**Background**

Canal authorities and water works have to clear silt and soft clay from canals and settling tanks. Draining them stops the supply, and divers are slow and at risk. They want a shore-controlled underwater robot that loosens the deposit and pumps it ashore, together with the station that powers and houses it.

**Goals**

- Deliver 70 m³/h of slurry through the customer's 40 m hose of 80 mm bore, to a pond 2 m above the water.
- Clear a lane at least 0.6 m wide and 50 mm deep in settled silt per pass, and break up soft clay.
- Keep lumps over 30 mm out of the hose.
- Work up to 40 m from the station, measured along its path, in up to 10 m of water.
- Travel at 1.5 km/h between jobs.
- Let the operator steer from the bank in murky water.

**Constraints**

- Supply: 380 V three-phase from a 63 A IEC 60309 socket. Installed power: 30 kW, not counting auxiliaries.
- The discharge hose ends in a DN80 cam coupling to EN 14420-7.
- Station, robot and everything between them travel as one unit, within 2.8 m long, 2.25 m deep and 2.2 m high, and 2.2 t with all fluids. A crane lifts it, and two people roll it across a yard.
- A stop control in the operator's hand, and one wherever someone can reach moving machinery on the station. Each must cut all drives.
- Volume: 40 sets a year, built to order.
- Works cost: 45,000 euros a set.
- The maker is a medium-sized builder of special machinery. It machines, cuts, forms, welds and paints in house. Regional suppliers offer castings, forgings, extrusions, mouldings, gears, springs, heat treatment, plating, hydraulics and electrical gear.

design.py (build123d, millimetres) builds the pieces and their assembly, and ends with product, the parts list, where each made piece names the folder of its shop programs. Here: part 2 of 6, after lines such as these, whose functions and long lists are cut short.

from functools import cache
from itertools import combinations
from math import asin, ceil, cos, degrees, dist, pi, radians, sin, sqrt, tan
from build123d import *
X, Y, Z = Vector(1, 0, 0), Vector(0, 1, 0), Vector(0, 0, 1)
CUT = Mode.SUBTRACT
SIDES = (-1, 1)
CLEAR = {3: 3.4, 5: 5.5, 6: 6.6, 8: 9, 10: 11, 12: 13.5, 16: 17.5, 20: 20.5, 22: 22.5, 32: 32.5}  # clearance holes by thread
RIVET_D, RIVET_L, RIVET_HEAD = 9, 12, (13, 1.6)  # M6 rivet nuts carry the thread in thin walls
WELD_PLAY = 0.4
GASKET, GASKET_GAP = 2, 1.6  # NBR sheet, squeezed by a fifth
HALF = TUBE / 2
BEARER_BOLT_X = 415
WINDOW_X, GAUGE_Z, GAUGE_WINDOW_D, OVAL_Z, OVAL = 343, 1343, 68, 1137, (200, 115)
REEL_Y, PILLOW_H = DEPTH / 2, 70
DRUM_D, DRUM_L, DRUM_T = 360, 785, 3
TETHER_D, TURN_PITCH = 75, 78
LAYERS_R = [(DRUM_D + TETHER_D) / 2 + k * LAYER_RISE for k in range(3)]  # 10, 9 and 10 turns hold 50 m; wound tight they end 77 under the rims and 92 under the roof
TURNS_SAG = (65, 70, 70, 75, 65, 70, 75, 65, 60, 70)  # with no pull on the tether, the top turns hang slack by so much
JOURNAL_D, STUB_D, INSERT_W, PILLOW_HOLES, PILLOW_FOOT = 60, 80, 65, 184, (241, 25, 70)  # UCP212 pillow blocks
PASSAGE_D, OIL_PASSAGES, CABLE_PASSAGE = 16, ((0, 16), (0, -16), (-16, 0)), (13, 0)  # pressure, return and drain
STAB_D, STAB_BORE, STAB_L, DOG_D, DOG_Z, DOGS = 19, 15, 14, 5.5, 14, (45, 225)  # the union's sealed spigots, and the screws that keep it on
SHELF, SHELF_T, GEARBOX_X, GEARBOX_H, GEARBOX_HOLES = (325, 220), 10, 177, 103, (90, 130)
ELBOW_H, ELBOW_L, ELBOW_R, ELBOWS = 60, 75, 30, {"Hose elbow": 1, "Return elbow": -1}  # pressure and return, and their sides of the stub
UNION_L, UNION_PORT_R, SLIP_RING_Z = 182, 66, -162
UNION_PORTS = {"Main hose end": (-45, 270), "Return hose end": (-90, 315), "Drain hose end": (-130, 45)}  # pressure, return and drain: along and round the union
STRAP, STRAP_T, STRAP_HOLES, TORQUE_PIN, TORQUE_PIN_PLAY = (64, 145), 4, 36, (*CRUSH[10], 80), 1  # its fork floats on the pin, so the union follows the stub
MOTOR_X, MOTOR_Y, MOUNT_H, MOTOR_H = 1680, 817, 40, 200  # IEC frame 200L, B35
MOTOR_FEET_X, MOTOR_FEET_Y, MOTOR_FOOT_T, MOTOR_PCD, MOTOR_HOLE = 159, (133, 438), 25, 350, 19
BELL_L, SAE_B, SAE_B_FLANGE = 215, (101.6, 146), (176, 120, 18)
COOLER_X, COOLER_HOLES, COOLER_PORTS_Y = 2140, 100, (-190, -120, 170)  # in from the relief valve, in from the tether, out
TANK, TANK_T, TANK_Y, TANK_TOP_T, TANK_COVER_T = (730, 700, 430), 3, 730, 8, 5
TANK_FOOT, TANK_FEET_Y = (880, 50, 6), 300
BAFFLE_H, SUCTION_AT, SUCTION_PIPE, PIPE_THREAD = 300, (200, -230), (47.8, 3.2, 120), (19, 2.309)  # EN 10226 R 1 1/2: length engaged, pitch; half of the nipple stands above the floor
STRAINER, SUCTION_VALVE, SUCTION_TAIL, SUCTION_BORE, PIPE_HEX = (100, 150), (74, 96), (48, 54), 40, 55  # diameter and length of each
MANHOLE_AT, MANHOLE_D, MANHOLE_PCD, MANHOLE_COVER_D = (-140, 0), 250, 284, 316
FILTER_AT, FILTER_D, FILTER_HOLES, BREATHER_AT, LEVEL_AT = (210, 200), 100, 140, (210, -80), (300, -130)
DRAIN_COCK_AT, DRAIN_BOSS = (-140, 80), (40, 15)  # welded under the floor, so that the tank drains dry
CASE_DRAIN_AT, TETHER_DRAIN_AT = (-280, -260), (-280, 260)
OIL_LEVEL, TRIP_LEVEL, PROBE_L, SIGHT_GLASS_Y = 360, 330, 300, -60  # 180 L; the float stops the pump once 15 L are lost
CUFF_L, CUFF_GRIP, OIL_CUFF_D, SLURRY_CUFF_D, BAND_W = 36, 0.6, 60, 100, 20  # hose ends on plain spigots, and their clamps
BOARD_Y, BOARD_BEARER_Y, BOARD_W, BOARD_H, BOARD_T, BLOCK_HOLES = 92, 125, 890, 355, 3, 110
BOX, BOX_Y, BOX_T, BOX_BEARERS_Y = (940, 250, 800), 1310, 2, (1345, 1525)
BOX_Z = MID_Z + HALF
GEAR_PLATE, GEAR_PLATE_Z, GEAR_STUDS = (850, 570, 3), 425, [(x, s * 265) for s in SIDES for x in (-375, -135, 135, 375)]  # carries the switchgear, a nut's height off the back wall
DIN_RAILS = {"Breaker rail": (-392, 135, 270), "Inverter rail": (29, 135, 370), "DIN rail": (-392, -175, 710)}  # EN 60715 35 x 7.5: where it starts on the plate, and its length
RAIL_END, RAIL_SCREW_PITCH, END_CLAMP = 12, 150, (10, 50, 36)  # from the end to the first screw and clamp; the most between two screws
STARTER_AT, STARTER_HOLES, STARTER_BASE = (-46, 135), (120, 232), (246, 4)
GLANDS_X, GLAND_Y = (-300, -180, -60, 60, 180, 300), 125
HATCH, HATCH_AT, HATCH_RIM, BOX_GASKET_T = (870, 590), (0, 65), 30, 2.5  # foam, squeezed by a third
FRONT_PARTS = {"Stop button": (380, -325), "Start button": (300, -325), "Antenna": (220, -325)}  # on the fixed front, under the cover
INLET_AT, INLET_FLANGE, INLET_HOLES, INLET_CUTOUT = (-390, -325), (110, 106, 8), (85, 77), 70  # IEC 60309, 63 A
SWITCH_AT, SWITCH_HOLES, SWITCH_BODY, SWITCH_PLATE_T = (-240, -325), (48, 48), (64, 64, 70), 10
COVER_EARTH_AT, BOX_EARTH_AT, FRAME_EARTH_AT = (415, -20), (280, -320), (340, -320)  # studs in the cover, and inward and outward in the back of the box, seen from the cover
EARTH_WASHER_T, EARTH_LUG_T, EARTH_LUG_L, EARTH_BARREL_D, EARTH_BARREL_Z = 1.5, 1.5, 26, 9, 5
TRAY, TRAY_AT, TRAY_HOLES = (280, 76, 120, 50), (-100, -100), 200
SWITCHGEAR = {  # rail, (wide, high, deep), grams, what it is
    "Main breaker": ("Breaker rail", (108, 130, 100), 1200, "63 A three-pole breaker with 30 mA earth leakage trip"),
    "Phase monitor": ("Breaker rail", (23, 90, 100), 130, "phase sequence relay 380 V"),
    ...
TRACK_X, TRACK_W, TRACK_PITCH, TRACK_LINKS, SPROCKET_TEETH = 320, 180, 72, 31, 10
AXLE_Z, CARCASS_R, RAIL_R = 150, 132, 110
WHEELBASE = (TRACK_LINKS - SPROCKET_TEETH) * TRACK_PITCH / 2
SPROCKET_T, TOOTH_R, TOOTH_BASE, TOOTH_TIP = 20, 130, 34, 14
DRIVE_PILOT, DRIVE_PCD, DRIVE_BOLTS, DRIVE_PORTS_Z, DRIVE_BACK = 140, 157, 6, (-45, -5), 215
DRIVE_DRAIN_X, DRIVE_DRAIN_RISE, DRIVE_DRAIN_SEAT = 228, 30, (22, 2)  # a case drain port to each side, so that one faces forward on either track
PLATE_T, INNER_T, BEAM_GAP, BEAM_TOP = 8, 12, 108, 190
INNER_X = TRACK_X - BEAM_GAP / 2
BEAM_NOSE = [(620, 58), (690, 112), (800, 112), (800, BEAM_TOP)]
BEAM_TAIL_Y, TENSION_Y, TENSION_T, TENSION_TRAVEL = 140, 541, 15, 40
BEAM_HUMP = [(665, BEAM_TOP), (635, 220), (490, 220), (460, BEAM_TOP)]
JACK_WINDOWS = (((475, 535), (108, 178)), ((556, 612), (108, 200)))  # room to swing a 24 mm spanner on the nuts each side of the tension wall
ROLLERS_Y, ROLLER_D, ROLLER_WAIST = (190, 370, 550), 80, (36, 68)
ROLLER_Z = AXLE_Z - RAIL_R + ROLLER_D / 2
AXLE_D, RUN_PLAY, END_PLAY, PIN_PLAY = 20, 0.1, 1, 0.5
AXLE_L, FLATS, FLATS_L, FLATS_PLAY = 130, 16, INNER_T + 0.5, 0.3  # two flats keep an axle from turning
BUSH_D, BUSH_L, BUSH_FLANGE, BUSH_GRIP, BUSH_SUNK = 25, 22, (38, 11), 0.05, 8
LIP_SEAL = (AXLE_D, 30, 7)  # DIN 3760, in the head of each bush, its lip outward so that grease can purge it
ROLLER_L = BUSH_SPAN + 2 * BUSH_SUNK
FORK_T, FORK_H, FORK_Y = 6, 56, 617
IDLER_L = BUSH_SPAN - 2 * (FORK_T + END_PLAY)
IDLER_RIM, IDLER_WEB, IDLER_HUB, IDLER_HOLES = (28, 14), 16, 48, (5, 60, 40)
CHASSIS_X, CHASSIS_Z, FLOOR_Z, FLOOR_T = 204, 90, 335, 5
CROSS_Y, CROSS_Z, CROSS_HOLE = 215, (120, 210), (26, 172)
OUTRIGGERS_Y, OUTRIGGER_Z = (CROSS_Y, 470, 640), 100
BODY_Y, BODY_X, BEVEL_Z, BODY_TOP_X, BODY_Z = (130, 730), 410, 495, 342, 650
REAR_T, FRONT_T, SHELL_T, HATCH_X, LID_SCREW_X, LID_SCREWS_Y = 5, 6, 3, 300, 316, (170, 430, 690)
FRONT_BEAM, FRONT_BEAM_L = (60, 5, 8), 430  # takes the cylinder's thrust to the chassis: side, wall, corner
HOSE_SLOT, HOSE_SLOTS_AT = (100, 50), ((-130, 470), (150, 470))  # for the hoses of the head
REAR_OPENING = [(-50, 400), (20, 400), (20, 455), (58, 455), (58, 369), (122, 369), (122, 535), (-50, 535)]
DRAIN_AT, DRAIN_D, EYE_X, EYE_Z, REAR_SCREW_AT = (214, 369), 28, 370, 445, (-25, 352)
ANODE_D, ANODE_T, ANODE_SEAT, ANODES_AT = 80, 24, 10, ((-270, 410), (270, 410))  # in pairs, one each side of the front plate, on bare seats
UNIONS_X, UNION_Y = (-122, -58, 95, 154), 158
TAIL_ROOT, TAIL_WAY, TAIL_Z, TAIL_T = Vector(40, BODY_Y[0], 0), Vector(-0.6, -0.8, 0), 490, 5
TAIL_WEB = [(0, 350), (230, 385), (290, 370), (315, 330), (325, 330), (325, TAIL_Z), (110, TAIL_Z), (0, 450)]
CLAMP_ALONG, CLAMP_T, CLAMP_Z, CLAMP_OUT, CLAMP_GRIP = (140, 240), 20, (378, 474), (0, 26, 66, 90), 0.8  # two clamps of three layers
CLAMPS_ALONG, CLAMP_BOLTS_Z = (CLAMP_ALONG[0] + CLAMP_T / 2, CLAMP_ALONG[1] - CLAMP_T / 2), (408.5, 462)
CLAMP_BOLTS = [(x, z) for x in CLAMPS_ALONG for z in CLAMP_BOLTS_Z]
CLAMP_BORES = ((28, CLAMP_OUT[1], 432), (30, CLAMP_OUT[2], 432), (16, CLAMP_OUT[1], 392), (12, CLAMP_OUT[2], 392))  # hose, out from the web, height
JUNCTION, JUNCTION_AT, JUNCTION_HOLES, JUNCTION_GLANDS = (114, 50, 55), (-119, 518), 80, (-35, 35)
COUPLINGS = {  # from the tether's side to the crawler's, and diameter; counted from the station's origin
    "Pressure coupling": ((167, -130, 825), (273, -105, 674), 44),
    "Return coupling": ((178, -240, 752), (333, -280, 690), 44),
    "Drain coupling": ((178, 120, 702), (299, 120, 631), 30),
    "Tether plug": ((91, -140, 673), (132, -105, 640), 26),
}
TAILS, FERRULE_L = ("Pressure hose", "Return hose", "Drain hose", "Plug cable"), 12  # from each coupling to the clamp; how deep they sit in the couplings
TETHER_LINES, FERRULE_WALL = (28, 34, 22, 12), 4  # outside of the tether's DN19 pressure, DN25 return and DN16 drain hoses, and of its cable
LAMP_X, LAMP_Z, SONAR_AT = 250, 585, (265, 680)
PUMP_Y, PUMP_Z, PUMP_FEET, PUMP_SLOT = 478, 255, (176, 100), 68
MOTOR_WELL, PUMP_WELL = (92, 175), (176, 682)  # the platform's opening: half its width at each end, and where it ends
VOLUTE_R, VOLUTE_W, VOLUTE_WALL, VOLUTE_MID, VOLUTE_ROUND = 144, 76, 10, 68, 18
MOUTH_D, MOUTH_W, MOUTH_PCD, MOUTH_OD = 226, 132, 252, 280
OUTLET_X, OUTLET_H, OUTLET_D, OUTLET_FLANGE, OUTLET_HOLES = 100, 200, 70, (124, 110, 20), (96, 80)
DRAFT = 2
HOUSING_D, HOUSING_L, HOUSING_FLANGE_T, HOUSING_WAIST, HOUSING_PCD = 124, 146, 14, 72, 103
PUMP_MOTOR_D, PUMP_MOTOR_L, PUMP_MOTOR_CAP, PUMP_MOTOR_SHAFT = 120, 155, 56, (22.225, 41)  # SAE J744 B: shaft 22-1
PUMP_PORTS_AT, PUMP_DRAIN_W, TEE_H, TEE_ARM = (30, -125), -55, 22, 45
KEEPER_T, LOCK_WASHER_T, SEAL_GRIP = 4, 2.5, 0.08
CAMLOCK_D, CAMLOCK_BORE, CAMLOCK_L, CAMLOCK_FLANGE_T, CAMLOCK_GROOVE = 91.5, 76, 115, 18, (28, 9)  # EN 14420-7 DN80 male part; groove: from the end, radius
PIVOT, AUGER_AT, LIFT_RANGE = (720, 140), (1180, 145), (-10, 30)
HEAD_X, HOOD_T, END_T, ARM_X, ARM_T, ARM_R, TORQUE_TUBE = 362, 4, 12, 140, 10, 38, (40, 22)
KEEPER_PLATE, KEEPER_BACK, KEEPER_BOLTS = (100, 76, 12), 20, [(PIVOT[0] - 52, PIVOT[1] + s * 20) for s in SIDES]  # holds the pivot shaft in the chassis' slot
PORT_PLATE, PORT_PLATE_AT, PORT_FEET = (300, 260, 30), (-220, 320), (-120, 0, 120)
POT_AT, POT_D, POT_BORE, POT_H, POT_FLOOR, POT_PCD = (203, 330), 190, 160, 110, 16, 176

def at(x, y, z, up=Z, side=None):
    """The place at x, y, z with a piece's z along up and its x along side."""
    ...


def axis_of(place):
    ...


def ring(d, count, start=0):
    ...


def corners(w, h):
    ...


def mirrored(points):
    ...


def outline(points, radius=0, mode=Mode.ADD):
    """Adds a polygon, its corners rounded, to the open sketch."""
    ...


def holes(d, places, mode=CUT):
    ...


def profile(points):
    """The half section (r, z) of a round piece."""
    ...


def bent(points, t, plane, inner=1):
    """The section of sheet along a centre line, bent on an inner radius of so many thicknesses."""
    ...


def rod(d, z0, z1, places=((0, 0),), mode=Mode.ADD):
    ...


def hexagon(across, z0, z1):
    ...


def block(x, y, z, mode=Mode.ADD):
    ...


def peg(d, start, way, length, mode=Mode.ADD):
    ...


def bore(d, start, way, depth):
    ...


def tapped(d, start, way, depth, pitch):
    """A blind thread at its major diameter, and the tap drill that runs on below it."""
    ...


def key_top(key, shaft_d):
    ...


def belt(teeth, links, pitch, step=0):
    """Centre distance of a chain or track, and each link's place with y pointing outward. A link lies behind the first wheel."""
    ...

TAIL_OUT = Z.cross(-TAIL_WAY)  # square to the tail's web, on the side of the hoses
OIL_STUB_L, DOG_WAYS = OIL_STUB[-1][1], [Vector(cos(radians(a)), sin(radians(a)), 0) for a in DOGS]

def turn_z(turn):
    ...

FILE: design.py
def make_tether_coil():
    with BuildPart() as part:
        Cylinder(LAYERS_R[1] + TETHER_D / 2, len(TURNS_SAG) * TURN_PITCH)  # the two lower layers are drawn as one sleeve
        Hole(DRUM_D / 2)
        for turn, sag in enumerate(TURNS_SAG):  # each top turn is drawn as a closed ring
            with Locations((0, -sag / 2, turn_z(turn))):
                Torus(LAYERS_R[2] + sag / 2, TETHER_D / 2)
    return part.part


def make_cable_tie():
    r = TETHER_D / 2 + 0.1
    with BuildPart() as part:
        revolve(profile([(r, -4), (r + 1.2, -4), (r + 1.2, 4), (r, 4)]), Axis.Z, 230)  # the rest lies between the turns
    return part.part


def make_pillow_block():
    with BuildPart() as part:
        with BuildSketch():
            Circle(69)
            outline([(-72, -PILLOW_H), (72, -PILLOW_H), (66, 0), (-66, 0)])
        extrude(amount=21, both=True)
        with Locations((0, PILLOW_FOOT[1] / 2 - PILLOW_H, 0)):
            Box(*PILLOW_FOOT)
        Hole(80.1 / 2)
        for s in SIDES:
            bore(CLEAR[16], (s * PILLOW_HOLES / 2, -PILLOW_H, 0), Y, PILLOW_FOOT[1])
        peg(8, (0, 60, 0), Y, 20)
    return part.part


def make_pillow_insert():
    with BuildPart() as part:
        Cylinder(40, INSERT_W)
        Hole(JOURNAL_D / 2)
        bore(8, (0, 0, INSERT_W / 2 - 6), Y, 40)
    return part.part


def chain_wheel(teeth, chain, shaft, key, hub, length, back=0):
    """A finished-bore sprocket: its teeth about z = 0, a gap and the keyway at +x, the hub toward +z with a set screw at +y."""
    pitch, roller, width, *_ = chain
    r, seat = teeth * pitch / 2 / pi, 0.505 * roller  # the roller's seat to ISO 606
    with BuildPart() as part:
        with BuildSketch():
            Circle(r + roller / 2)
            with PolarLocations(r, teeth):
                Circle(seat, mode=CUT)
                outline([(-seat / 2, -0.86 * seat), (roller, -0.86 * seat - 0.72 * roller), (roller, 0.86 * seat + 0.72 * roller), (-seat / 2, 0.86 * seat)], mode=CUT)
        extrude(amount=width / 2, both=True)
        rod(hub, -back, length)
        Hole(shaft / 2)
        block((0, key_top(key, shaft) + 0.2), (-key[0] / 2, key[0] / 2), (-width - back, length), CUT)
        bore(8, (0, 0, length - 8), Y, hub)
    return part.part


def roller_chain(teeth, links, chain):
    pitch, roller, width, plate, over_pins = chain
    band = (over_pins - width) / 2 - 0.4
    span, places = belt(teeth, links, pitch)
    r1, r2 = (n * pitch / 2 / pi for n in teeth)
    lean = asin((r1 - r2) / span)
    with BuildPart() as part:
        for z in (over_pins / 2 - band, -over_pins / 2):  # the plates and pin heads of each side are drawn as one band
            for grow, mode in ((plate / 2, Mode.ADD), (-plate / 2, CUT)):
                top = [((r1 + grow) * sin(lean), (r1 + grow) * cos(lean)), (span + (r2 + grow) * sin(lean), (r2 + grow) * cos(lean))]
                with BuildSketch(Plane.XY.offset(z)):
                    with BuildLine():
                        Line(*top)
                        ThreePointArc(top[1], (span + r2 + grow, 0), (top[1][0], -top[1][1]))
                        Line(*[(x, -y) for x, y in top])
                        ThreePointArc(top[0], (-r1 - grow, 0), (top[0][0], -top[0][1]))
                    make_face()
                extrude(amount=band, mode=mode)
        with Locations(*places):
            Cylinder(roller / 2, width + 2)
    return part.part


def parallel_key(key):
    with BuildPart() as part:
        with BuildSketch(Plane((0, 0, 0), x_dir=Z, z_dir=X)):
            SlotOverall(key[2], key[0])
        extrude(amount=key[1])
    return part.part


def make_union_rotor():
    with BuildPart() as part:
        rod(90, -20, 28)
        rod(50, -145, 0)
        rod(JOURNAL_D, 0, 28, mode=CUT)
        rod(STAB_D - 0.05, 0, STAB_L, OIL_PASSAGES)  # each spigot carries its O-ring
        rod(STAB_BORE, -10, STAB_L, [*OIL_PASSAGES, CABLE_PASSAGE], CUT)
        for way in DOG_WAYS:
            bore(8, way * (JOURNAL_D / 2 - 1) + Z * DOG_Z, way, 20)
    return part.part


UNION_SEATS = {name: Rot(0, 0, angle) * at(UNION_PORT_R, 0, z, X) for name, (z, angle) in UNION_PORTS.items()}


def screw_port(name, seat):
    """Cuts the thread that takes the stem of this part."""
    size, length = PANEL_PARTS[name][:2]
    bore(size, seat.position, -axis_of(seat), length + 2)


def make_union_stator():
    with BuildPart() as part:
        rod(120, -UNION_L, -20.2)
        for name, seat in UNION_SEATS.items():
            peg(PANEL_PARTS[name][0] + 14, seat.position, -axis_of(seat), 20)
            screw_port(name, seat)
        peg(20, (0, 0, SLIP_RING_Z), Y, 80)
        rod(50.1, -145.2, 0, mode=CUT)
        rod(10, -UNION_L, 16 - UNION_L, [(s * STRAP_HOLES / 2, 0) for s in SIDES], CUT)
    return part.part


def make_reel_gearmotor():
    with BuildPart() as part:
        with BuildSketch():
            outline([(-95, -GEARBOX_H), (95, -GEARBOX_H), (95, 135), (-95, 135)], 12)
        extrude(amount=65, both=True)
        rod(130, -70, 70)
        rod(90, -130, -70)  # limit switch and encoder
        peg(200, (95, 90, 0), X, 14)
        peg(170, (95, 90, 0), X, 330)
        block((170, 280), (160, 225), (-50, 50))
        rod(35.1, -50, 70, mode=CUT)
        for z, x in corners(*GEARBOX_HOLES):
            bore(10, (x, -GEARBOX_H, z), Y, 20)
    return part.part


def keyed_shaft(d, z0, z1, key, key_z):
    """The output shaft of a bought motor, with its key at +x."""
    with BuildPart() as part:
        rod(d, z0, z1)
        block((0, key_top(key, d)), (-key[0] / 2, key[0] / 2), (key_z - key[2] / 2, key_z + key[2] / 2))
    return part.part


# ---- Power unit
def make_main_motor():
    feet = [(s * MOTOR_FEET_X, -z) for z in MOTOR_FEET_Y for s in SIDES]
    with BuildPart() as part:
        with BuildSketch(Plane.XY.offset(-520)):
            Circle(165)
            with PolarLocations(175, 15, start_angle=-15, angular_range=225):
                Rectangle(40, 6)
        extrude(amount=450)
        rod(300, -70, 0)
        rod(400, -20, 0)
        rod(300, 0, 5)
        revolve(profile([(0, -660), (160, -660), (195, -625), (195, -520), (0, -520)]), Axis.Z)
        block((-100, 100), (150, 290), (-300, -100))
        for s in SIDES:
            block((s * 90, s * 195), (-MOTOR_H, MOTOR_FOOT_T - MOTOR_H), (-480, -90))
            block((s * 90, s * 115), (-MOTOR_H, -110), (-480, -90))
        for x, z in feet:
            bore(MOTOR_HOLE, (x, -MOTOR_H, z), Y, MOTOR_FOOT_T)
        rod(MOTOR_HOLE, -20, 0, ring(MOTOR_PCD, 4, 45), CUT)
        rod(55.1, -120.2, 5, mode=CUT)
    return part.part


def make_bell_housing():
    with BuildPart() as part:
        revolve(profile([(138, 0), (200, 0), (200, 20), (148, 20), (95, BELL_L), (SAE_B[0] / 2, BELL_L), (SAE_B[0] / 2, BELL_L - 22), (90, BELL_L - 22), (138, 20)]), Axis.Z)
        rod(300.05, 0, 6, mode=CUT)
        rod(CLEAR[16], 0, 20, ring(MOTOR_PCD, 4, 45), CUT)
        rod(12, BELL_L - 22, BELL_L, ring(SAE_B[1], 2), CUT)
    return part.part


MOTOR_KEY, OIL_PUMP_KEY = (16, 10, 60), (6.35, 6.35, 30)


def make_jaw_coupling():
    with BuildPart() as part:
        rod(100, 45, 190)
        rod(120, 100, 150)
        for d, key, z in ((55, MOTOR_KEY, (45, 110)), (25.4, OIL_PUMP_KEY, (152, 190))):
            rod(d, *z, mode=CUT)
            block((0, key_top(key, d) + 0.2), (-key[0] / 2, key[0] / 2), z, CUT)
        bore(8, (0, 0, 70), Y, 50)
    return part.part


def make_oil_pump():
    with BuildPart() as part:
        with BuildSketch():
            SlotOverall(*SAE_B_FLANGE[:2])
            holes(CLEAR[12], ring(SAE_B[1], 2))
        extrude(amount=18)
        with BuildSketch(Plane.XY.offset(18)):
            RectangleRounded(116, 170, 30)
        extrude(amount=215)
        rod(SAE_B[0] - 0.05, -9, 0)
        block((-25, 25), (80, 125), (120, 220))
        peg(60, (0, 45, 102), X, 100)
        peg(36, (0, 45, 170), -X, 100)
        peg(22, (0, 0, 60), Y, 110)  # case drain
        rod(25.5, -9, 60.2, mode=CUT)
    return part.part


def make_motor_mount():
    with BuildPart() as part:
        revolve(profile([(6, 0), (35, 0), (35, 4), (30, 12), (30, MOUNT_H - 12), (35, MOUNT_H - 4), (35, MOUNT_H), (6, MOUNT_H), (6, MOUNT_H - 18), (0, MOUNT_H - 18), (0, 18), (6, 18)]), Axis.Z)
    return part.part


COOLER_FEET = corners(COOLER_HOLES, MOTOR_FEET_Y[1] - MOTOR_FEET_Y[0])


def make_oil_cooler():
    with BuildPart() as part:
        block((-75, 75), (-225, 225), (0, 20))
        block((-20, 75), (-225, 225), (0, 490))
        for k in range(14):
            block((67, 75), (-195, 195), (50 + 30 * k, 66 + 30 * k), CUT)
        peg(400, (-20, 0, 265), -X, 60)
        bore(376, (-80, 0, 265), X, 10)
        peg(130, (-20, 0, 265), -X, 150)
        rod(40, 490, 520, [(30, y) for y in COOLER_PORTS_Y])
        rod(10, 0, 20, COOLER_FEET, CUT)
    return part.part


def make_tank_shell():
    t, x = TANK_T, TANK[0] / 2 - TANK_T / 2
    with BuildPart() as part:
        extrude(bent(mirrored([(x, TANK[2]), (x, t / 2)]), t, Plane.XZ), TANK[1] / 2, both=True)
        rod(SUCTION_PIPE[0] + WELD_PLAY, 0, t, [SUCTION_AT], CUT)
        rod(CLEAR[20], 0, t, [DRAIN_COCK_AT], CUT)
        bore(CLEAR[20], (TANK[0] / 2, SIGHT_GLASS_Y, OIL_LEVEL), -X, t)
    return part.part


def make_tank_end():
    with BuildPart() as part:
        with BuildSketch() as plate:
            Rectangle(TANK[0] - 2 * TANK_T, TANK[2] - TANK_T, align=(Align.CENTER, Align.MIN))
            fillet(plate.vertices().group_by(Axis.Y)[0], TANK_T + 0.5)
        extrude(amount=TANK_T)
    return part.part


def make_tank_baffle():
    x = TANK[0] / 2 - TANK_T
    with BuildPart() as part:
        with BuildSketch():
            outline([(-x + 90, 0), (x - 10, 0), (x, 10), (x, BAFFLE_H), (-x, BAFFLE_H), (-x, 90)])  # the oil passes the open corner
        extrude(amount=TANK_T)
    return part.part


def around(middle, places):
    return [(middle[0] + x, middle[1] + y) for x, y in places]


def make_tank_top():
    with BuildPart() as part:
        with BuildSketch():
            RectangleRounded(TANK[0] + 14, TANK[1] + 4, 6)
            holes(MANHOLE_D, [MANHOLE_AT])
            holes(FILTER_D + 1, [FILTER_AT])
            holes(8, around(MANHOLE_AT, ring(MANHOLE_PCD, 6)) + around(FILTER_AT, ring(FILTER_HOLES, 2)))
            holes(20, [BREATHER_AT, LEVEL_AT])
            holes(18, [CASE_DRAIN_AT, TETHER_DRAIN_AT])
        extrude(amount=TANK_TOP_T)
    return part.part


def make_tank_foot():
    with BuildPart() as part:
        with BuildSketch():
            RectangleRounded(*TANK_FOOT[:2], 6)
            holes(CLEAR[10], ring(2 * BEARER_BOLT_X, 2))
        extrude(amount=TANK_FOOT[2])
    return part.part


def pipe(d, wall, length):
    with BuildPart() as part:
        with BuildSketch():
            Circle(d / 2)
            Circle(d / 2 - wall, mode=CUT)
        extrude(amount=length)
    return part.part


def make_suction_nipple():
    return pipe(*SUCTION_PIPE)


def make_suction_strainer():
    d, length = STRAINER
    with BuildPart() as part:
        hexagon(PIPE_HEX, 0, 24)
        rod(d, 24, length)  # the pleated mesh is drawn as a plain can
        rod(d - 4, 26, length - 2, mode=CUT)
        rod(SUCTION_PIPE[0], 0, 26, mode=CUT)
    return part.part


def make_suction_valve():
    """Locked open, its lever along the pipe."""
    (d, length), depth = SUCTION_VALVE, PIPE_THREAD[0] + 3
    with BuildPart() as part:
        hexagon(PIPE_HEX, 0, length)
        rod(d, depth + 2, length - depth - 2)
        peg(18, (0, 0, length / 2), X, 68)
        block((64, 68), (-11, 11), (length / 2, length / 2 + 150))
        rod(SUCTION_BORE, 0, length, mode=CUT)
        for z in (0, length - depth):
            rod(SUCTION_PIPE[0], z, z + depth, mode=CUT)
    return part.part


def make_suction_tail():
    with BuildPart() as part:
        rod(SUCTION_PIPE[0], -PIPE_THREAD[0], 0)
        hexagon(PIPE_HEX, 0, 12)
        rod(SUCTION_TAIL[0], 0, SUCTION_TAIL[1])
        Hole(SUCTION_BORE / 2)
    return part.part


def washer(d, hole, t):
    return pipe(d, (d - hole) / 2, t)


def make_drain_boss():
    return washer(DRAIN_BOSS[0], PANEL_PARTS["Drain cock"][0], DRAIN_BOSS[1])


def cuff(d, spigot):
    """The end of a hose, where it sits on its spigot."""
    return pipe(d, (d - spigot + CUFF_GRIP) / 2, CUFF_L)


def hose_band(d):
    with BuildPart() as part:
        add(pipe(d + 1.4, 1.2, BAND_W))
        peg(14, (-20, d / 2 + 7, BAND_W / 2), X, 40)
    return part.part


def round_flange(d, opening, t, bolt_hole, places):
    with BuildPart() as part:
        with BuildSketch():
            Circle(d / 2)
            if opening:
                Circle(opening / 2, mode=CUT)
            holes(bolt_hole, places)
        extrude(amount=t)
    return part.part


def make_tank_cover():
    return round_flange(MANHOLE_COVER_D, 0, TANK_COVER_T, CLEAR[8], ring(MANHOLE_PCD, 6))


def make_tank_gasket():
    return round_flange(MANHOLE_COVER_D, MANHOLE_D, GASKET, CLEAR[8], ring(MANHOLE_PCD, 6))


def make_return_filter():
    with BuildPart() as part:
        with BuildSketch():
            SlotOverall(FILTER_HOLES + 24, FILTER_D + 16)
            holes(CLEAR[8], ring(FILTER_HOLES, 2))
        extrude(amount=10)
        rod(FILTER_D, -250, 75)
        hexagon(30, 75, 88)
        peg(40, (0, 0, 42), Y, 80)
        peg(20, (0, 0, 55), -X, 58)
    return part.part


def make_gauge_board():
    t = BOARD_T
    with BuildPart() as part:
        extrude(bent([(t / 2, BOARD_H), (t / 2, t / 2), (BOARD_BEARER_Y - BOARD_Y + HALF, t / 2)], t, Plane.YZ), BOARD_W / 2, both=True)
        rod(CLEAR[10], 0, t, [(s * BEARER_BOLT_X, BOARD_BEARER_Y - BOARD_Y) for s in SIDES], CUT)
        for s in SIDES:
            bore(CLEAR[20], (s * WINDOW_X, 0, GAUGE_Z - BOX_Z), Y, t)
            for k in SIDES:
                bore(CLEAR[8], (s * WINDOW_X + k * BLOCK_HOLES / 2, 0, OVAL_Z - BOX_Z), Y, t)
    return part.part


KNOB_AT = (-40, -22)


def make_valve_block():
    with BuildPart() as part:
        block((-75, 75), (-50, 50), (0, 46))
        rod(44, 46, 76, [(30, 8)])
        rod(22, 46, 56, [KNOB_AT])
        rod(10, 56, 68, [KNOB_AT])
        for x in (-45, 0, 45):
            peg(30, (x, -50, 22), -Y, 28)
        peg(12, (0, 50, 22), Y, 14)
        rod(8, 0, 16, ring(BLOCK_HOLES, 2), CUT)
    return part.part


def make_knob():
    with BuildPart() as part:
        rod(44, 0, 20)
        rod(14, 0, 20, ring(54, 6), CUT)
        rod(10, 0, 14, mode=CUT)
    return part.part


def make_box_shell():
    t = BOX_T
    with BuildPart() as part:
        extrude(bent([(BOX[1], t / 2), (t / 2, t / 2), (t / 2, BOX[2] - t / 2), (BOX[1], BOX[2] - t / 2)], t, Plane.YZ), BOX[0] / 2, both=True)
        rod(CLEAR[10], 0, t, [(s * BEARER_BOLT_X, y - BOX_Y) for s in SIDES for y in BOX_BEARERS_Y], CUT)
        rod(CLEAR[32], 0, t, [(x, GLAND_Y) for x in GLANDS_X], CUT)
        for x, z in around((0, GEAR_PLATE_Z), GEAR_STUDS) + around((0, BOX[2] / 2), [BOX_EARTH_AT, FRAME_EARTH_AT]):
            bore(CLEAR[8], (-x, 0, z), Y, t)
    return part.part


def make_box_side():
    with BuildPart() as part:
        with BuildSketch() as plate:
            Rectangle(BOX[1] - BOX_T, BOX[2] - 2 * BOX_T, align=(Align.MIN, Align.CENTER))
            fillet(plate.vertices().group_by(Axis.X)[0], BOX_T + 0.5)
        extrude(amount=BOX_T)
    return part.part


HATCH_SCREWS = around(HATCH_AT, [(i * (HATCH[0] + HATCH_RIM) / 4, k * (HATCH[1] + HATCH_RIM) / 2) for k in (-1, 0, 1) for i in range(-2, 3) if k or abs(i) == 2])
INLET_SCREWS, SWITCH_SCREWS = around(INLET_AT, corners(*INLET_HOLES)), around(SWITCH_AT, corners(*SWITCH_HOLES))
TRAY_SCREWS = around((TRAY_AT[0], TRAY_AT[1] + TRAY[2] - 15), ring(TRAY_HOLES, 2))


def hatch(grow, mode=Mode.ADD):
    with Locations(HATCH_AT):
        RectangleRounded(HATCH[0] + 2 * grow, HATCH[1] + 2 * grow, 6, mode=mode)


def make_box_front():
    with BuildPart() as part:
        with BuildSketch():
            Rectangle(BOX[0], BOX[2])
            hatch(0, CUT)
            holes(RIVET_D, HATCH_SCREWS)
            for name, place in FRONT_PARTS.items():
                holes(CLEAR[PANEL_PARTS[name][0]], [place])
            holes(INLET_CUTOUT, [INLET_AT])
            holes(CLEAR[6], INLET_SCREWS)
            holes(12, [SWITCH_AT])
            holes(CLEAR[5], SWITCH_SCREWS)
        extrude(amount=BOX_T)
    return part.part


def make_box_gasket():
    with BuildPart() as part:
        with BuildSketch():
            hatch(HATCH_RIM)
            hatch(0, CUT)
            holes(RIVET_HEAD[0] + 1, HATCH_SCREWS)
        extrude(amount=BOX_GASKET_T)
    return part.part


def make_mains_inlet():
    with BuildPart() as part:
        with BuildSketch():
            RectangleRounded(*INLET_FLANGE[:2], 8)
            holes(CLEAR[6], corners(*INLET_HOLES))
        extrude(amount=INLET_FLANGE[2])
        rod(82, 0, 86)
        rod(INLET_CUTOUT - 8, -25, 0)
        rod(72, 20, 86, mode=CUT)
        rod(8, 20, 70, ring(36.5, 5, -90))
    return part.part


def make_main_switch():
    with BuildPart() as part:
        Box(*SWITCH_BODY, align=(Align.CENTER, Align.CENTER, Align.MAX))
        rod(8, 0, BOX_T + SWITCH_PLATE_T)
        rod(5, -12, 0, corners(*SWITCH_HOLES), CUT)
    return part.part


def make_switch_handle():
    with BuildPart() as part:
        with BuildSketch():
            RectangleRounded(66, 66, 5)
            holes(CLEAR[5], corners(*SWITCH_HOLES))
        extrude(amount=SWITCH_PLATE_T)
        rod(50, 0, SWITCH_PLATE_T + 8)
        block((-7, 7), (-30, 30), (SWITCH_PLATE_T, SWITCH_PLATE_T + 26))
        rod(8, 0, SWITCH_PLATE_T + 1, mode=CUT)
    return part.part


def make_box_cover():
    with BuildPart() as part:
        with BuildSketch():
            hatch(HATCH_RIM)
            holes(CLEAR[6], HATCH_SCREWS)
            holes(CLEAR[5], TRAY_SCREWS)
            holes(CLEAR[8], [COVER_EARTH_AT])
        extrude(amount=BOX_T)
    return part.part


def make_handset_tray():
    t = BOX_T
    with BuildPart() as part:
        extrude(bent([(TRAY[2], t / 2), (t / 2, t / 2), (t / 2, TRAY[1] - t / 2), (TRAY[3], TRAY[1] - t / 2)], t, Plane.YZ), TRAY[0] / 2, both=True)
        rod(CLEAR[5], 0, t, around((0, TRAY[2] - 15), ring(TRAY_HOLES, 2)), CUT)
    return part.part


def make_handset():
    with BuildPart() as part:
        with BuildSketch():
            RectangleRounded(260, 170, 20, align=(Align.CENTER, Align.MIN))
        extrude(amount=60)
        block((-77, 77), (68, 158), (58, 60), CUT)
        rod(12, 60, 80, [(s * 103, 90) for s in SIDES])
        peg(26, (95, 170, 30), Y, 18)
    return part.part


def rail_screws(name):
    span = DIN_RAILS[name][2] - 2 * RAIL_END
    gaps = ceil(span / RAIL_SCREW_PITCH)
    return [(RAIL_END + span * k / gaps, 0) for k in range(gaps + 1)]


RAIL_SCREWS = [screw for name, start in DIN_RAILS.items() for screw in around(start, rail_screws(name))]
STARTER_SCREWS = around(STARTER_AT, corners(*STARTER_HOLES))


def make_mounting_plate():
    with BuildPart() as part:
        with BuildSketch():
            RectangleRounded(*GEAR_PLATE[:2], 6)
            holes(CLEAR[8], GEAR_STUDS)
            holes(5, RAIL_SCREWS + STARTER_SCREWS)
        extrude(amount=GEAR_PLATE[2])
    return part.part


def din_rail(name):
    with BuildPart() as part:
        with BuildSketch(Plane.YZ):
            outline(mirrored([(13.5, 0), (13.5, 6.5), (17.5, 6.5), (17.5, 7.5), (12.5, 7.5), (12.5, 1)]))
        extrude(amount=DIN_RAILS[name][2], dir=X)
        rod(CLEAR[5], 0, 1, rail_screws(name), CUT)
    return part.part


def make_soft_starter():
    (w, h, d), (base_h, base_t) = SWITCHGEAR["Soft starter"][1], STARTER_BASE
    with BuildPart() as part:
        with BuildSketch(Plane.YZ):
            outline(mirrored([(base_h / 2, 0), (base_h / 2, base_t), (h / 2, base_t), (h / 2, 0.7 * d), (0.3 * h, 0.7 * d), (0.3 * h, d)]))
        extrude(amount=w / 2, both=True)
        rod(CLEAR[5], 0, base_t, corners(*STARTER_HOLES), CUT)
    return part.part


def rail_part(w, h, d):
    with BuildPart() as part:
        with BuildSketch(Plane.YZ):  # the foot clips round the rail; the terminals lie on the steps
            outline(mirrored([(17.5, 7.5), (17.5, 6.5), (14.5, 6.5), (14.5, 3), (h / 2, 3), (h / 2, 0.7 * d), (0.3 * h, 0.7 * d), (0.3 * h, d)]))
        extrude(amount=w / 2, both=True)
    return part.part


# Parts that screw into a wall: thread, its length, bore, hexagon, then (diameter, height) of each step outside the wall.
PANEL_PARTS = {
    "Stop button": (22, 36, 0, 0, (30, 14), (40, 30)),
    "Start button": (22, 36, 0, 0, (30, 10), (22, 14)),
    "Antenna": (20, 14, 0, 0, (30, 14), (12, 80)),
    "Drain cock": (20, 14, 0, 27, (30, 36), (18, 50)),
    "Box gland": (32, 14, 22, 36, (34, 34)),
    "Gland": (20, 10, 12, 24, (22, 28)),
    "Pressure gauge": (20, 14, 0, 24, (20, 40), (66, 72)),
    "Breather": (20, 12, 0, 27, (24, 30), (76, 80)),
    "Level switch": (20, 12, 0, 27, (34, 50)),
    "Sight glass": (20, 12, 0, 27, (22, 12)),
    "Lamp": (20, 16, 0, 0, (44, 12), (80, 70), (88, 80)),
    "Camera": (20, 16, 0, 0, (40, 10), (56, 100), (62, 112)),
    "Sonar": (20, 14, 0, 0, (64, 30), (50, 62)),
    "Floor union": (20, 34, 9, 24, (21, 60)),
    "Small hose end": (12, 10, 5, 17, (10, 14), (16, 40)),
    "Hose end": (18, 12, 9, 22, (14, 18), (21, 52)),
    "Drain hose end": (18, 12, 12, 27, (20, 18), (30, 56)),
    "Feed hose end": (22, 14, 12, 27, (17, 18), (25, 54)),
    "Main hose end": (27, 16, 18, 32, (24, 20), (36, 62)),
    "Return hose end": (27, 16, 20, 36, (28, 20), (42, 66)),
}


def panel_part(name):
    thread, length, opening, across, *steps = PANEL_PARTS[name]
    with BuildPart() as part:
        rod(thread, -length, 0)
        z = 8 if across else 0
        if across:
            hexagon(across, 0, z)
        for d, top in steps:
            rod(d, z, top)
            z = top
        chamfer(part.edges().group_by(Axis.Z)[-1], 1.5)
        if opening:
            rod(opening, -length, z, mode=CUT)
    return part.part


def make_level_switch():
    float_z = TRIP_LEVEL - TANK[2] - TANK_TOP_T
    with BuildPart() as part:
        add(panel_part("Level switch"))
        rod(8, -PROBE_L, 0)
        rod(17, float_z - 15, float_z + 15)
    return part.part


def hose_elbow(name):
    """The swept form of this hose end."""
    size, length, opening, across, (neck, _), (ferrule, _) = PANEL_PARTS[name]
    with BuildPart() as part:
        rod(size, -length, 0)
        hexagon(across, 0, 26)
        peg(ferrule, (ELBOW_L, 0, ELBOW_H), -X, 40)
        for d, start, mode in ((neck, 0, Mode.ADD), (opening, -length, CUT)):
            with BuildLine() as way:
                FilletPolyline((0, 0, start), (0, 0, ELBOW_H), (ELBOW_L, 0, ELBOW_H), radius=ELBOW_R)
            with BuildSketch(Plane.XY.offset(start)):
                Circle(d / 2)
            sweep(path=way.line, mode=mode)
    return part.part


def make_drain_tee():
    (size, length, opening, across, *_), (_, _, tail_bore, _, (neck, _), (ferrule, _)) = PANEL_PARTS["Hose end"], PANEL_PARTS["Small hose end"]
    with BuildPart() as part:
        rod(size, -length, TEE_H + 10)
        hexagon(across, 0, 8)
        for s in SIDES:
            peg(neck, (0, 0, TEE_H), X * s, TEE_ARM)
            peg(ferrule, (s * TEE_ARM, 0, TEE_H), X * -s, 26)
        rod(opening, -length, TEE_H + 4, mode=CUT)
        bore(tail_bore, (-TEE_ARM, 0, TEE_H), X, 2 * TEE_ARM)
    return part.part


def make_earth_lug():
    with BuildPart() as part:
        rod(16, 0, EARTH_LUG_T)
        block((8 - EARTH_LUG_L, 0), (-4, 4), (0, EARTH_LUG_T))
        peg(EARTH_BARREL_D, (-EARTH_LUG_L, 0, EARTH_BARREL_Z), X, 12)
        rod(CLEAR[8], 0, EARTH_LUG_T, mode=CUT)
    return part.part


LOCK_NUTS = {20: (26, 6), 22: (28, 6), 32: (39, 7)}  # across flats, thick


def lock_nut(d):
    with BuildPart() as part:
        hexagon(LOCK_NUTS[d][0], 0, LOCK_NUTS[d][1])
        Hole(d / 2)
    return part.part


def coupling(name):
    """A quick coupling, both halves, with the hoses' ferrules."""
    start, end, d = COUPLINGS[name]
    length, number = dist(start, end), list(COUPLINGS).index(name)
    line_in, line_out = TETHER_LINES[number], CLAMP_BORES[number][0]
    with BuildPart() as part:
        rod(0.62 * d, 0, length)
        for z0, z1, size in ((0, 0.2, line_in + 2 * FERRULE_WALL), (0.36, 0.56, d), (0.58, 0.66, 0.9 * d), (0.8, 1, line_out + 2 * FERRULE_WALL)):
            rod(size, z0 * length, z1 * length)
        for z in (0.24, 0.69):
            hexagon(0.8 * d, z * length, (z + 0.08) * length)
        rod(line_out, length - FERRULE_L, length, mode=CUT)
    return part.part

# ---- Track units
def make_track():
    teeth, inside = (SPROCKET_TEETH, SPROCKET_TEETH), RAIL_R - SPROCKET_TEETH * TRACK_PITCH / 2 / pi
    cores, gaps = (belt(teeth, TRACK_LINKS, TRACK_PITCH, step)[1] for step in (0, 0.5))
    with BuildPart() as tread:
        with BuildSketch(Plane.XZ.offset(-40)):
            outline([(-24, 16), (6, 16), (20, 52), (20, TRACK_W / 2), (-14, TRACK_W / 2), (-14, 56)])
        extrude(amount=30)
    with BuildPart() as guide:
        with BuildSketch(Plane.XY.offset(16)):
            outline([(-14, 0), (-14, inside), (-7, inside - 19), (7, inside - 19), (14, inside), (14, 0)])
        extrude(amount=16)
    treads = [p * tread.part for p in cores] + [p * tread.part.mirror(Plane.XY) for p in gaps]
    guides = [p * lug for lug in (guide.part, guide.part.mirror(Plane.XY)) for p in cores]
    with BuildPart() as part:
        with BuildSketch(), Locations((WHEELBASE / 2, 0)):
            SlotCenterToCenter(WHEELBASE, 2 * CARCASS_R)
            SlotCenterToCenter(WHEELBASE, 2 * RAIL_R, mode=CUT)
        extrude(amount=TRACK_W / 2, both=True)
        add(treads + guides)
        with Locations(*gaps):
            Box(44, 50, 28, mode=CUT)  # windows for the sprocket's teeth
        with BuildSketch(), Locations((WHEELBASE / 2, 0)):
            SlotCenterToCenter(WHEELBASE, 2 * AXLE_Z)
        extrude(amount=TRACK_W, both=True, mode=Mode.INTERSECT)
    return part.part


def make_sprocket():
    root = RAIL_R - 0.1
    with BuildPart() as part:
        with BuildSketch():
            Circle(root)
            with PolarLocations(0, SPROCKET_TEETH, start_angle=180 / SPROCKET_TEETH):
                outline([(root - 3, -TOOTH_BASE / 2), (TOOTH_R, -TOOTH_TIP / 2), (TOOTH_R, TOOTH_TIP / 2), (root - 3, TOOTH_BASE / 2)])
            Circle(DRIVE_PILOT / 2, mode=CUT)
            holes(CLEAR[10], ring(DRIVE_PCD, DRIVE_BOLTS))
        extrude(amount=SPROCKET_T)
    return part.part


HUB_Z = BEAM_GAP / 2 - SPROCKET_T / 2  # from the travel motor's mounting face to the sprocket
DRIVE_DRAINS = [Rot(0, 0, angle) * at(DRIVE_PILOT / 2 - DRIVE_DRAIN_SEAT[1], 0, DRIVE_DRAIN_X - INNER_X, X) for angle in (180 - DRIVE_DRAIN_RISE, DRIVE_DRAIN_RISE)]


def make_travel_motor():
    with BuildPart() as part:
        rod(DRIVE_PILOT, DRIVE_BACK - INNER_X, 0)
        rod(175, 0, 16)
        rod(110, 16, 90)
        rod(10, 0, 16, ring(DRIVE_PCD, DRIVE_BOLTS), CUT)
        rod(18, DRIVE_BACK - INNER_X, DRIVE_BACK - INNER_X + 16, [(0, y) for y in DRIVE_PORTS_Z], CUT)
        for seat in DRIVE_DRAINS:
            bore(DRIVE_DRAIN_SEAT[0], seat.position, axis_of(seat), DRIVE_DRAIN_SEAT[1] + 1)
            screw_port("Small hose end", seat)
    return part.part


def make_travel_hub():
    with BuildPart() as part:
        rod(DRIVE_PILOT - 0.05, 16.2, 125)
        chamfer(part.edges().sort_by(Axis.Z)[-1], 6)
        rod(175, HUB_Z - 16, HUB_Z)
        rod(110.1, 16, 90.2, mode=CUT)
        rod(10, HUB_Z - 16, HUB_Z, ring(DRIVE_PCD, DRIVE_BOLTS), CUT)
    return part.part


def flats_slot(place, travel=0):
    """Cuts the seat of an axle's flats, drawn out into a slot where the axle must slide."""
    d = AXLE_D + FLATS_PLAY
    with BuildSketch() as seat, Locations(place):
        if travel:
            SlotCenterToCenter(travel, d)
        else:
            Circle(d / 2)
        Rectangle(travel + 2 * d, FLATS + FLATS_PLAY, mode=Mode.INTERSECT)
    add(seat.sketch, mode=CUT)


def make_inner_beam():
    with BuildPart() as part:
        with BuildSketch():
            outline([(0, BEAM_NOSE[0][1]), *BEAM_NOSE, (BEAM_TAIL_Y - 10, BEAM_TOP), (30, AXLE_Z + 90)], 10)
            holes(2 * RAIL_R - 20, [(0, AXLE_Z)], Mode.ADD)
            holes(DRIVE_PILOT + 0.4, [(0, AXLE_Z)])
            holes(CLEAR[10], around((0, AXLE_Z), ring(DRIVE_PCD, DRIVE_BOLTS)))
            for y in ROLLERS_Y:
                flats_slot((y, ROLLER_Z))
            flats_slot((WHEELBASE, AXLE_Z), TENSION_TRAVEL)
        extrude(amount=INNER_T)
    return part.part


def make_outer_beam():
    with BuildPart() as part:
        with BuildSketch():
            outline([(BEAM_TAIL_Y - 10, BEAM_NOSE[0][1]), *BEAM_NOSE, *BEAM_HUMP, (BEAM_TAIL_Y - 10, BEAM_TOP)], 10)
            holes(AXLE_D, [(y, ROLLER_Z) for y in ROLLERS_Y])
            with Locations((WHEELBASE, AXLE_Z)):
                SlotCenterToCenter(TENSION_TRAVEL, AXLE_D + FLATS_PLAY, mode=CUT)
            for (y0, y1), (z0, z1) in JACK_WINDOWS:
                outline([(y0, z0), (y1, z0), (y1, z1), (y0, z1)], 4, CUT)
        extrude(amount=PLATE_T)
    return part.part


def flat_bar(w, h, t, hole=0):
    with BuildPart() as part:
        with BuildSketch():
            Rectangle(w, h)
            if hole:
                Circle(hole / 2, mode=CUT)
        extrude(amount=t)
    return part.part


def make_beam_top():
    return flat_bar(BEAM_GAP, TENSION_Y - BEAM_TAIL_Y, FORK_T)


def make_tension_wall():
    return flat_bar(BEAM_GAP, FORK_H, TENSION_T, CLEAR[16])


def make_fork_back():
    return flat_bar(BEAM_GAP - 2 * END_PLAY - 2 * FORK_T, FORK_H, TENSION_T, CLEAR[16])


def make_fork_leg():
    with BuildPart() as part:
        with BuildSketch():
            Rectangle(WHEELBASE - FORK_Y, FORK_H, align=(Align.MAX, Align.CENTER))
            Circle(FORK_H / 2)
            Circle((AXLE_D + 0.3) / 2, mode=CUT)
        extrude(amount=FORK_T)
    return part.part


def axle_profile(length):
    """With a long lead-in at each end, for the seals' lips."""
    r = (AXLE_D - RUN_PLAY) / 2
    return [(0, 0), (r - 0.7, 0), (r, 1.5), (r, length - 1.5), (r - 0.7, length), (0, length)]


def sleeve_profile(d, inside, length, sunk=0):
    """Outside of a plain sleeve, then its bore with a bush seat at each end, in a recess so deep."""
    seat, recess = [(BUSH_D / 2 + 0.5, length - sunk), (BUSH_D / 2, length - sunk - 0.5)], BUSH_FLANGE[0] / 2 + 0.25
    if sunk:
        seat = [(recess + 0.5, length), (recess, length - 0.5), (recess, length - sunk), *seat]
    if inside < BUSH_D:
        seat += [(BUSH_D / 2, length - BUSH_L - 1), (inside / 2, length - BUSH_L - 1)]
    return [(d / 2 - 1, 0), (d / 2, 1), (d / 2, length - 1), (d / 2 - 1, length), *seat, *[(r, length - z) for r, z in reversed(seat)]]


PIVOT_L, PIVOT_FLATS_L = 2 * (CHASSIS_X + PLATE_T + KEEPER_PLATE[2]), PIN_PLAY + PLATE_T + KEEPER_PLATE[2]
AXLE, PIVOT_SHAFT = axle_profile(AXLE_L), axle_profile(PIVOT_L)
GREASE_D, GREASE_CROSS_D, GREASE_Z, NIPPLE_DEPTH = 5, 3, FLATS_L + BEAM_GAP * 0.6, 8
ROLLER = sleeve_profile(ROLLER_D, BUSH_D, ROLLER_L, BUSH_SUNK)
TORQUE_TUBE_L = 2 * (CHASSIS_X - BUSH_FLANGE[1] - END_PLAY)
LIFT_TUBE = sleeve_profile(*TORQUE_TUBE, TORQUE_TUBE_L)
BUSH_R, BUSH_SEAL_Z = (BUSH_D + BUSH_GRIP) / 2, BUSH_FLANGE[1] - LIP_SEAL[2] - 0.5
BUSH = [
    (AXLE_D / 2, -BUSH_L), (BUSH_R - 0.4, -BUSH_L), (BUSH_R, 1 - BUSH_L), (BUSH_R, 0), (BUSH_FLANGE[0] / 2, 0), (BUSH_FLANGE[0] / 2, BUSH_FLANGE[1]),
    (LIP_SEAL[1] / 2 + 0.3, BUSH_FLANGE[1]), (LIP_SEAL[1] / 2, BUSH_FLANGE[1] - 0.5), (LIP_SEAL[1] / 2, BUSH_SEAL_Z), (AXLE_D / 2 + 0.5, BUSH_SEAL_Z), (AXLE_D / 2, BUSH_SEAL_Z - 0.5),
]


def flats(z0, z1):
    for s in SIDES:
        block((-AXLE_D, AXLE_D), (s * FLATS / 2, s * AXLE_D), (z0, z1), CUT)


def make_axle():
    """Bolted at its inner end, and greased from its outer one."""
    with BuildPart() as part:
        revolve(profile(AXLE), Axis.Z)
        flats(0, FLATS_L)
        tapped(10, (0, 0, 0), Z, 20, 1.5)
        rod(6, AXLE_L - NIPPLE_DEPTH, AXLE_L, mode=CUT)
        rod(GREASE_D, GREASE_Z - GREASE_CROSS_D, AXLE_L, mode=CUT)
        bore(GREASE_CROSS_D, (0, 0, GREASE_Z), Y, AXLE_D)
    return part.part


def make_pivot_shaft():
    with BuildPart() as part:
        revolve(profile(PIVOT_SHAFT), Axis.Z)
        flats(0, PIVOT_FLATS_L)
        flats(PIVOT_L - PIVOT_FLATS_L, PIVOT_L)
    return part.part


def lip_seal(shaft, outside, width):
    """Its back on z = 0, its lip a little inside the shaft."""
    r, lip = (outside + SEAL_GRIP) / 2, shaft / 2 - 0.2
    with BuildPart() as part:
        revolve(profile([(lip + 0.8, 0), (r, 0), (r, width), (r - 1.5, width), (r - 1.5, 1.5), (lip + 2, 1.5), (lip + 1.5, width - 1), (lip, width - 1.5)]), Axis.Z)
    return part.part


def make_bush():
    with BuildPart() as part:
        revolve(profile(BUSH), Axis.Z)
    return part.part


def waist(d, z0, z1):
    revolve(profile([(d / 2, z0), (200, z0), (200, z1), (d / 2, z1)]), Axis.Z, mode=CUT)


def make_roller():
    with BuildPart() as part:
        revolve(profile(ROLLER), Axis.Z)
        waist(ROLLER_WAIST[0], (ROLLER_L - ROLLER_WAIST[1]) / 2, (ROLLER_L + ROLLER_WAIST[1]) / 2)  # clears the track's guide lugs
    return part.part


def idler_casting(stock=0):
    """The idler as cast, parted in its middle plane, with stock on the tread and the hub's ends."""
    lean, hub, rim, web = tan(radians(DRAFT)), IDLER_L / 2 + stock, IDLER_RIM[0] / 2, IDLER_WEB / 2
    inner, outer = RAIL_R - IDLER_RIM[1], RAIL_R + stock
    upper = [(0, hub), (IDLER_HUB / 2 - stock * lean, hub), (IDLER_HUB / 2 + (IDLER_L / 2 - web) * lean, web), (inner - 2, web), (inner, rim), (outer, rim)]
    with BuildPart() as part:
        with BuildSketch(Plane.XZ) as section:
            outline([*upper, *[(outer + rim * lean, 0)] * bool(stock), *[(r, -z) for r, z in reversed(upper)]])
            fillet([v for v in section.vertices() if abs(abs(v.Y) - web) < 0.01], 4)
        revolve(axis=Axis.Z)
        for way in (Z, -Z):
            with Locations(*[at(x, y, 0, way) for x, y in ring(2 * IDLER_HOLES[1], IDLER_HOLES[0])]):
                Cone(IDLER_HOLES[2] / 2, IDLER_HOLES[2] / 2 + 2 * web * lean, web, align=(Align.CENTER, Align.CENTER, Align.MIN), mode=CUT)
    return part.part


def make_idler():
    with BuildPart() as part:
        add(idler_casting())
        Hole(BUSH_D / 2)
    return part.part


# ---- Chassis and body
def make_chassis_side():
    with BuildPart() as part:
        with BuildSketch():
            outline([(BODY_Y[0] + 10, CHASSIS_Z + 60), (BODY_Y[0] + 60, CHASSIS_Z + 10), (PIVOT[0] + 40, CHASSIS_Z + 10), (PIVOT[0] + 40, PIVOT[1] + 50), (BODY_Y[1], FLOOR_Z), (BODY_Y[0] + 10, FLOOR_Z)])
            flats_slot((PIVOT[0] + 25, PIVOT[1]), 50)  # open to the front
            holes(CLEAR[12], KEEPER_BOLTS)
            holes(110, [(345, 230), (575, 245)])  # lets the mud out
        extrude(amount=PLATE_T)
    return part.part


def make_pivot_keeper():
    with BuildPart() as part:
        with BuildSketch():
            with Locations((PIVOT[0] - KEEPER_BACK, PIVOT[1])):
                RectangleRounded(*KEEPER_PLATE[:2], 12)
            flats_slot(PIVOT)
            holes(12, KEEPER_BOLTS)
        extrude(amount=KEEPER_PLATE[2])
    return part.part


def make_cross_plate():
    with BuildPart() as part:
        with BuildSketch():
            outline(mirrored([(CHASSIS_X - 50, CROSS_Z[0]), (CHASSIS_X - 25, OUTRIGGER_Z), (CHASSIS_X, OUTRIGGER_Z), (CHASSIS_X, CROSS_Z[1])]))
            holes(CROSS_HOLE[0], [(0, CROSS_HOLE[1])])
            holes(PUMP_MOTOR_D + 6, [(0, PUMP_Z)])
        extrude(amount=PLATE_T)
    return part.part


def make_pump_bulkhead():
    with BuildPart() as part:
        with BuildSketch():
            outline(mirrored([(CHASSIS_X, OUTRIGGER_Z), (CHASSIS_X, FLOOR_Z)]))
            with Locations((0, PUMP_Z + 100)):
                SlotCenterToCenter(200, 2 * PUMP_SLOT, rotation=90, mode=CUT)
            holes(CLEAR[12], around((0, PUMP_Z), corners(*PUMP_FEET)))
        extrude(amount=PLATE_T)
    return part.part


OUTRIGGER_W = INNER_X - INNER_T - CHASSIS_X - PLATE_T


def make_outrigger():
    return flat_bar(OUTRIGGER_W, BEAM_TOP - OUTRIGGER_Z, PLATE_T)


PORT_PLATE_FEET = [(PORT_PLATE_AT[0] - PORT_PLATE[2] / 2, PORT_PLATE_AT[1] + y) for y in PORT_FEET]
POT_FEET = ring(POT_PCD, 3)


def make_platform():
    x = BODY_X - SHELL_T
    with BuildPart() as part:
        with BuildSketch():
            outline(mirrored([(x, BODY_Y[0] + REAR_T), (x, BODY_Y[1] - FRONT_T)]))
            outline(mirrored([MOTOR_WELL, (MOTOR_WELL[0], PUMP_Y - PLATE_T - 2), (PUMP_WELL[0], PUMP_Y - PLATE_T - 2), PUMP_WELL]), 6, CUT)
            holes(CLEAR[20], [(x, UNION_Y) for x in UNIONS_X])
            holes(CLEAR[10], PORT_PLATE_FEET)
            holes(CLEAR[8], around(POT_AT, POT_FEET))
        extrude(amount=FLOOR_T)
    return part.part


BODY_OUTLINE = mirrored([(BODY_X, FLOOR_Z), (BODY_X, BEVEL_Z), (BODY_TOP_X, BODY_Z)])
EYES = [(s * EYE_X, EYE_Z) for s in SIDES]
JUNCTION_SCREWS = around(JUNCTION_AT, ring(JUNCTION_HOLES, 2))


def make_rear_plate():
    with BuildPart() as part:
        with BuildSketch():
            outline(BODY_OUTLINE, 4)
            outline(REAR_OPENING, 8, CUT)
            holes(DRAIN_D, [DRAIN_AT])
            holes(CLEAR[16], EYES)
            holes(CLEAR[6], [*JUNCTION_SCREWS, REAR_SCREW_AT])
        extrude(amount=REAR_T)
    return part.part


def make_front_plate():
    with BuildPart() as part:
        with BuildSketch():
            outline(BODY_OUTLINE, 4)
            holes(CLEAR[16], EYES)
            holes(CLEAR[20], [(x, LAMP_Z) for x in (-LAMP_X, 0, LAMP_X)])
            holes(CLEAR[10], ANODES_AT)
            with Locations(*HOSE_SLOTS_AT):
                SlotOverall(*HOSE_SLOT, mode=CUT)
        extrude(amount=FRONT_T)
    return part.part


def make_front_beam():
    side, wall, r = FRONT_BEAM
    with BuildPart() as part:
        with BuildSketch():
            RectangleRounded(side, side, r)
            RectangleRounded(side - 2 * wall, side - 2 * wall, r - wall, mode=CUT)
        extrude(amount=FRONT_BEAM_L)
    return part.part


def make_anode():
    with BuildPart() as part:
        rod(ANODE_D, 0, ANODE_T)
        fillet(part.edges().sort_by(Axis.Z)[-1], 12)
        rod(CLEAR[10], 0, ANODE_SEAT, mode=CUT)
        rod(30, ANODE_SEAT, ANODE_T, mode=CUT)
    return part.part


def make_edge_trim():
    with BuildPart() as part:
        for grow, z0, z1, mode in ((0, 0, FRONT_T, Mode.ADD), (8, -2, 0, Mode.ADD), (8, FRONT_T, FRONT_T + 2, Mode.ADD), (-5, -2, FRONT_T + 2, CUT)):
            with BuildSketch(Plane.XY.offset(z0)):
                SlotOverall(HOSE_SLOT[0] + grow, HOSE_SLOT[1] + grow)
            extrude(amount=z1 - z0, mode=mode)
    return part.part


SHELL_L, BODY_MID = BODY_Y[1] - BODY_Y[0] - REAR_T - FRONT_T, (BODY_Y[0] + REAR_T + BODY_Y[1] - FRONT_T) / 2
LID_SCREWS = [(s * LID_SCREW_X, y - LID_SCREWS_Y[1] + BODY_MID) for s in SIDES for y in LID_SCREWS_Y]


def make_body_side():
    t = SHELL_T
    line = [(BODY_X - t / 2, FLOOR_Z), (BODY_X - t / 2, BEVEL_Z), (BODY_TOP_X - 1, BODY_Z - t / 2), (HATCH_X, BODY_Z - t / 2)]
    with BuildPart() as part:
        extrude(bent(line, t, Plane.XZ), SHELL_L / 2, both=True)
        rod(RIVET_D, BODY_Z - t, BODY_Z, [(x, y - BODY_MID) for x, y in LID_SCREWS if x > 0], CUT)
    return part.part


def make_body_lid():
    with BuildPart() as part:
        with BuildSketch():
            outline(mirrored([(BODY_TOP_X - 6, y) for y in BODY_Y]), 6)
            holes(CLEAR[6], LID_SCREWS)
            holes(CAMLOCK_D + 4.5, [(OUTLET_X, PUMP_Y + VOLUTE_MID)])
            holes(CLEAR[20], [SONAR_AT])
        extrude(amount=SHELL_T)
    return part.part


def make_tail_web():
    with BuildPart() as part:
        with BuildSketch():
            outline(TAIL_WEB, 3)
            holes(CLEAR[8], CLAMP_BOLTS)
        extrude(amount=TAIL_T)
    return part.part


def on_tail(along, out, z=0):
    return TAIL_ROOT + TAIL_WAY * along + TAIL_OUT * out + Z * z


def make_tail_plate():
    near, far = on_tail(TAIL_WEB[6][0], 0), on_tail(TAIL_WEB[5][0], 0)
    with BuildPart() as part:
        with BuildSketch():
            outline([(-190, BODY_Y[0]), (-260, -20), (far.X, far.Y), (near.X, near.Y), (-55, 100), (-55, BODY_Y[0])], 3)
        extrude(amount=TAIL_T)
    return part.part


def clamp_layer(number):
    """One layer of a hose clamp; its seats are a little smaller than the hoses."""
    with BuildPart() as part:
        block(CLAMP_OUT[number : number + 2], CLAMP_Z, (0, CLAMP_T))
        for d, out, z in CLAMP_BORES:
            rod(d - CLAMP_GRIP, 0, CLAMP_T, [(out, z)], CUT)
        for z in CLAMP_BOLTS_Z:
            bore(CLEAR[8], (0, z, CLAMP_T / 2), X, CLAMP_OUT[-1])
    return part.part


def make_clamp_base():
    return clamp_layer(0)


def make_clamp_middle():
    return clamp_layer(1)


def make_clamp_cap():
    return clamp_layer(2)


def make_junction_box():
    with BuildPart() as part:
        with BuildSketch():
            RectangleRounded(*JUNCTION[:2], 8)
        extrude(amount=JUNCTION[2])
        fillet(part.edges().group_by(Axis.Z)[-1], 4)
        for x in JUNCTION_GLANDS:
            peg(16, (x, JUNCTION[1] / 2, 28), Y, 14)
        rod(6, 0, 12, ring(JUNCTION_HOLES, 2), CUT)
    return part.part


EYE_H = 31  # DIN 580 M16


def make_eye_bolt():
    with BuildPart() as part:
        rod(35, 0, 12)
        with Locations(Location((0, 0, EYE_H), (90, 0, 0))):
            Torus(EYE_H - 6.5, 7)
        rod(16, -27, 0)
    return part.part


# ---- Slurry pump
def volute(grow):
    """The section of the pump's chamber, grown by a wall."""
    half, r = VOLUTE_W / 2 + grow, VOLUTE_R + grow
    side = r - half * tan(radians(DRAFT))
    with BuildSketch(Plane.XZ) as section:
        outline([(0, VOLUTE_MID - half), (side, VOLUTE_MID - half), (r, VOLUTE_MID), (side, VOLUTE_MID + half), (0, VOLUTE_MID + half)])
        fillet([v for v in section.vertices() if abs(v.X - side) < 0.01], VOLUTE_ROUND + grow)
    return section.sketch


def boss(d, z0, z1, places=((0, 0),)):
    """A drafted pad, d across at z1."""
    with Locations(*[at(x, y, z0, Z * (1 if z1 > z0 else -1)) for x, y in places]):
        Cone(d / 2 + abs(z1 - z0) * tan(radians(DRAFT)), d / 2, abs(z1 - z0), align=(Align.CENTER, Align.CENTER, Align.MIN))


def casing_outside():
    w, depth, t = OUTLET_FLANGE
    with BuildPart() as part:
        revolve(volute(VOLUTE_WALL), Axis.Z)
        boss(MOUTH_OD, VOLUTE_MID + 10, MOUTH_W)
        boss(HOUSING_D + 6, 25, 0)
        boss(34, 25, 0, corners(*PUMP_FEET))
        back = part.faces().filter_by(Plane.XY).sort_by_distance((0, -HOUSING_D / 2 - 20, 0)).filter_by_position(Axis.Z, 10, 25)[0]
        fillet([edge for wire in back.inner_wires() for edge in wire.edges()], 4)
        peg(OUTLET_D + 2 * VOLUTE_WALL + 2, (-OUTLET_X, 20, VOLUTE_MID), Y, OUTLET_H - 25)
        with BuildSketch(Plane.XY.offset(VOLUTE_MID)) as flange, Locations((-OUTLET_X, OUTLET_H - t / 2 + 1)):
            Rectangle(w + 4, t + 6)
        for way in SIDES:
            extrude(flange.sketch, way * depth / 2, taper=DRAFT)
    return part.part
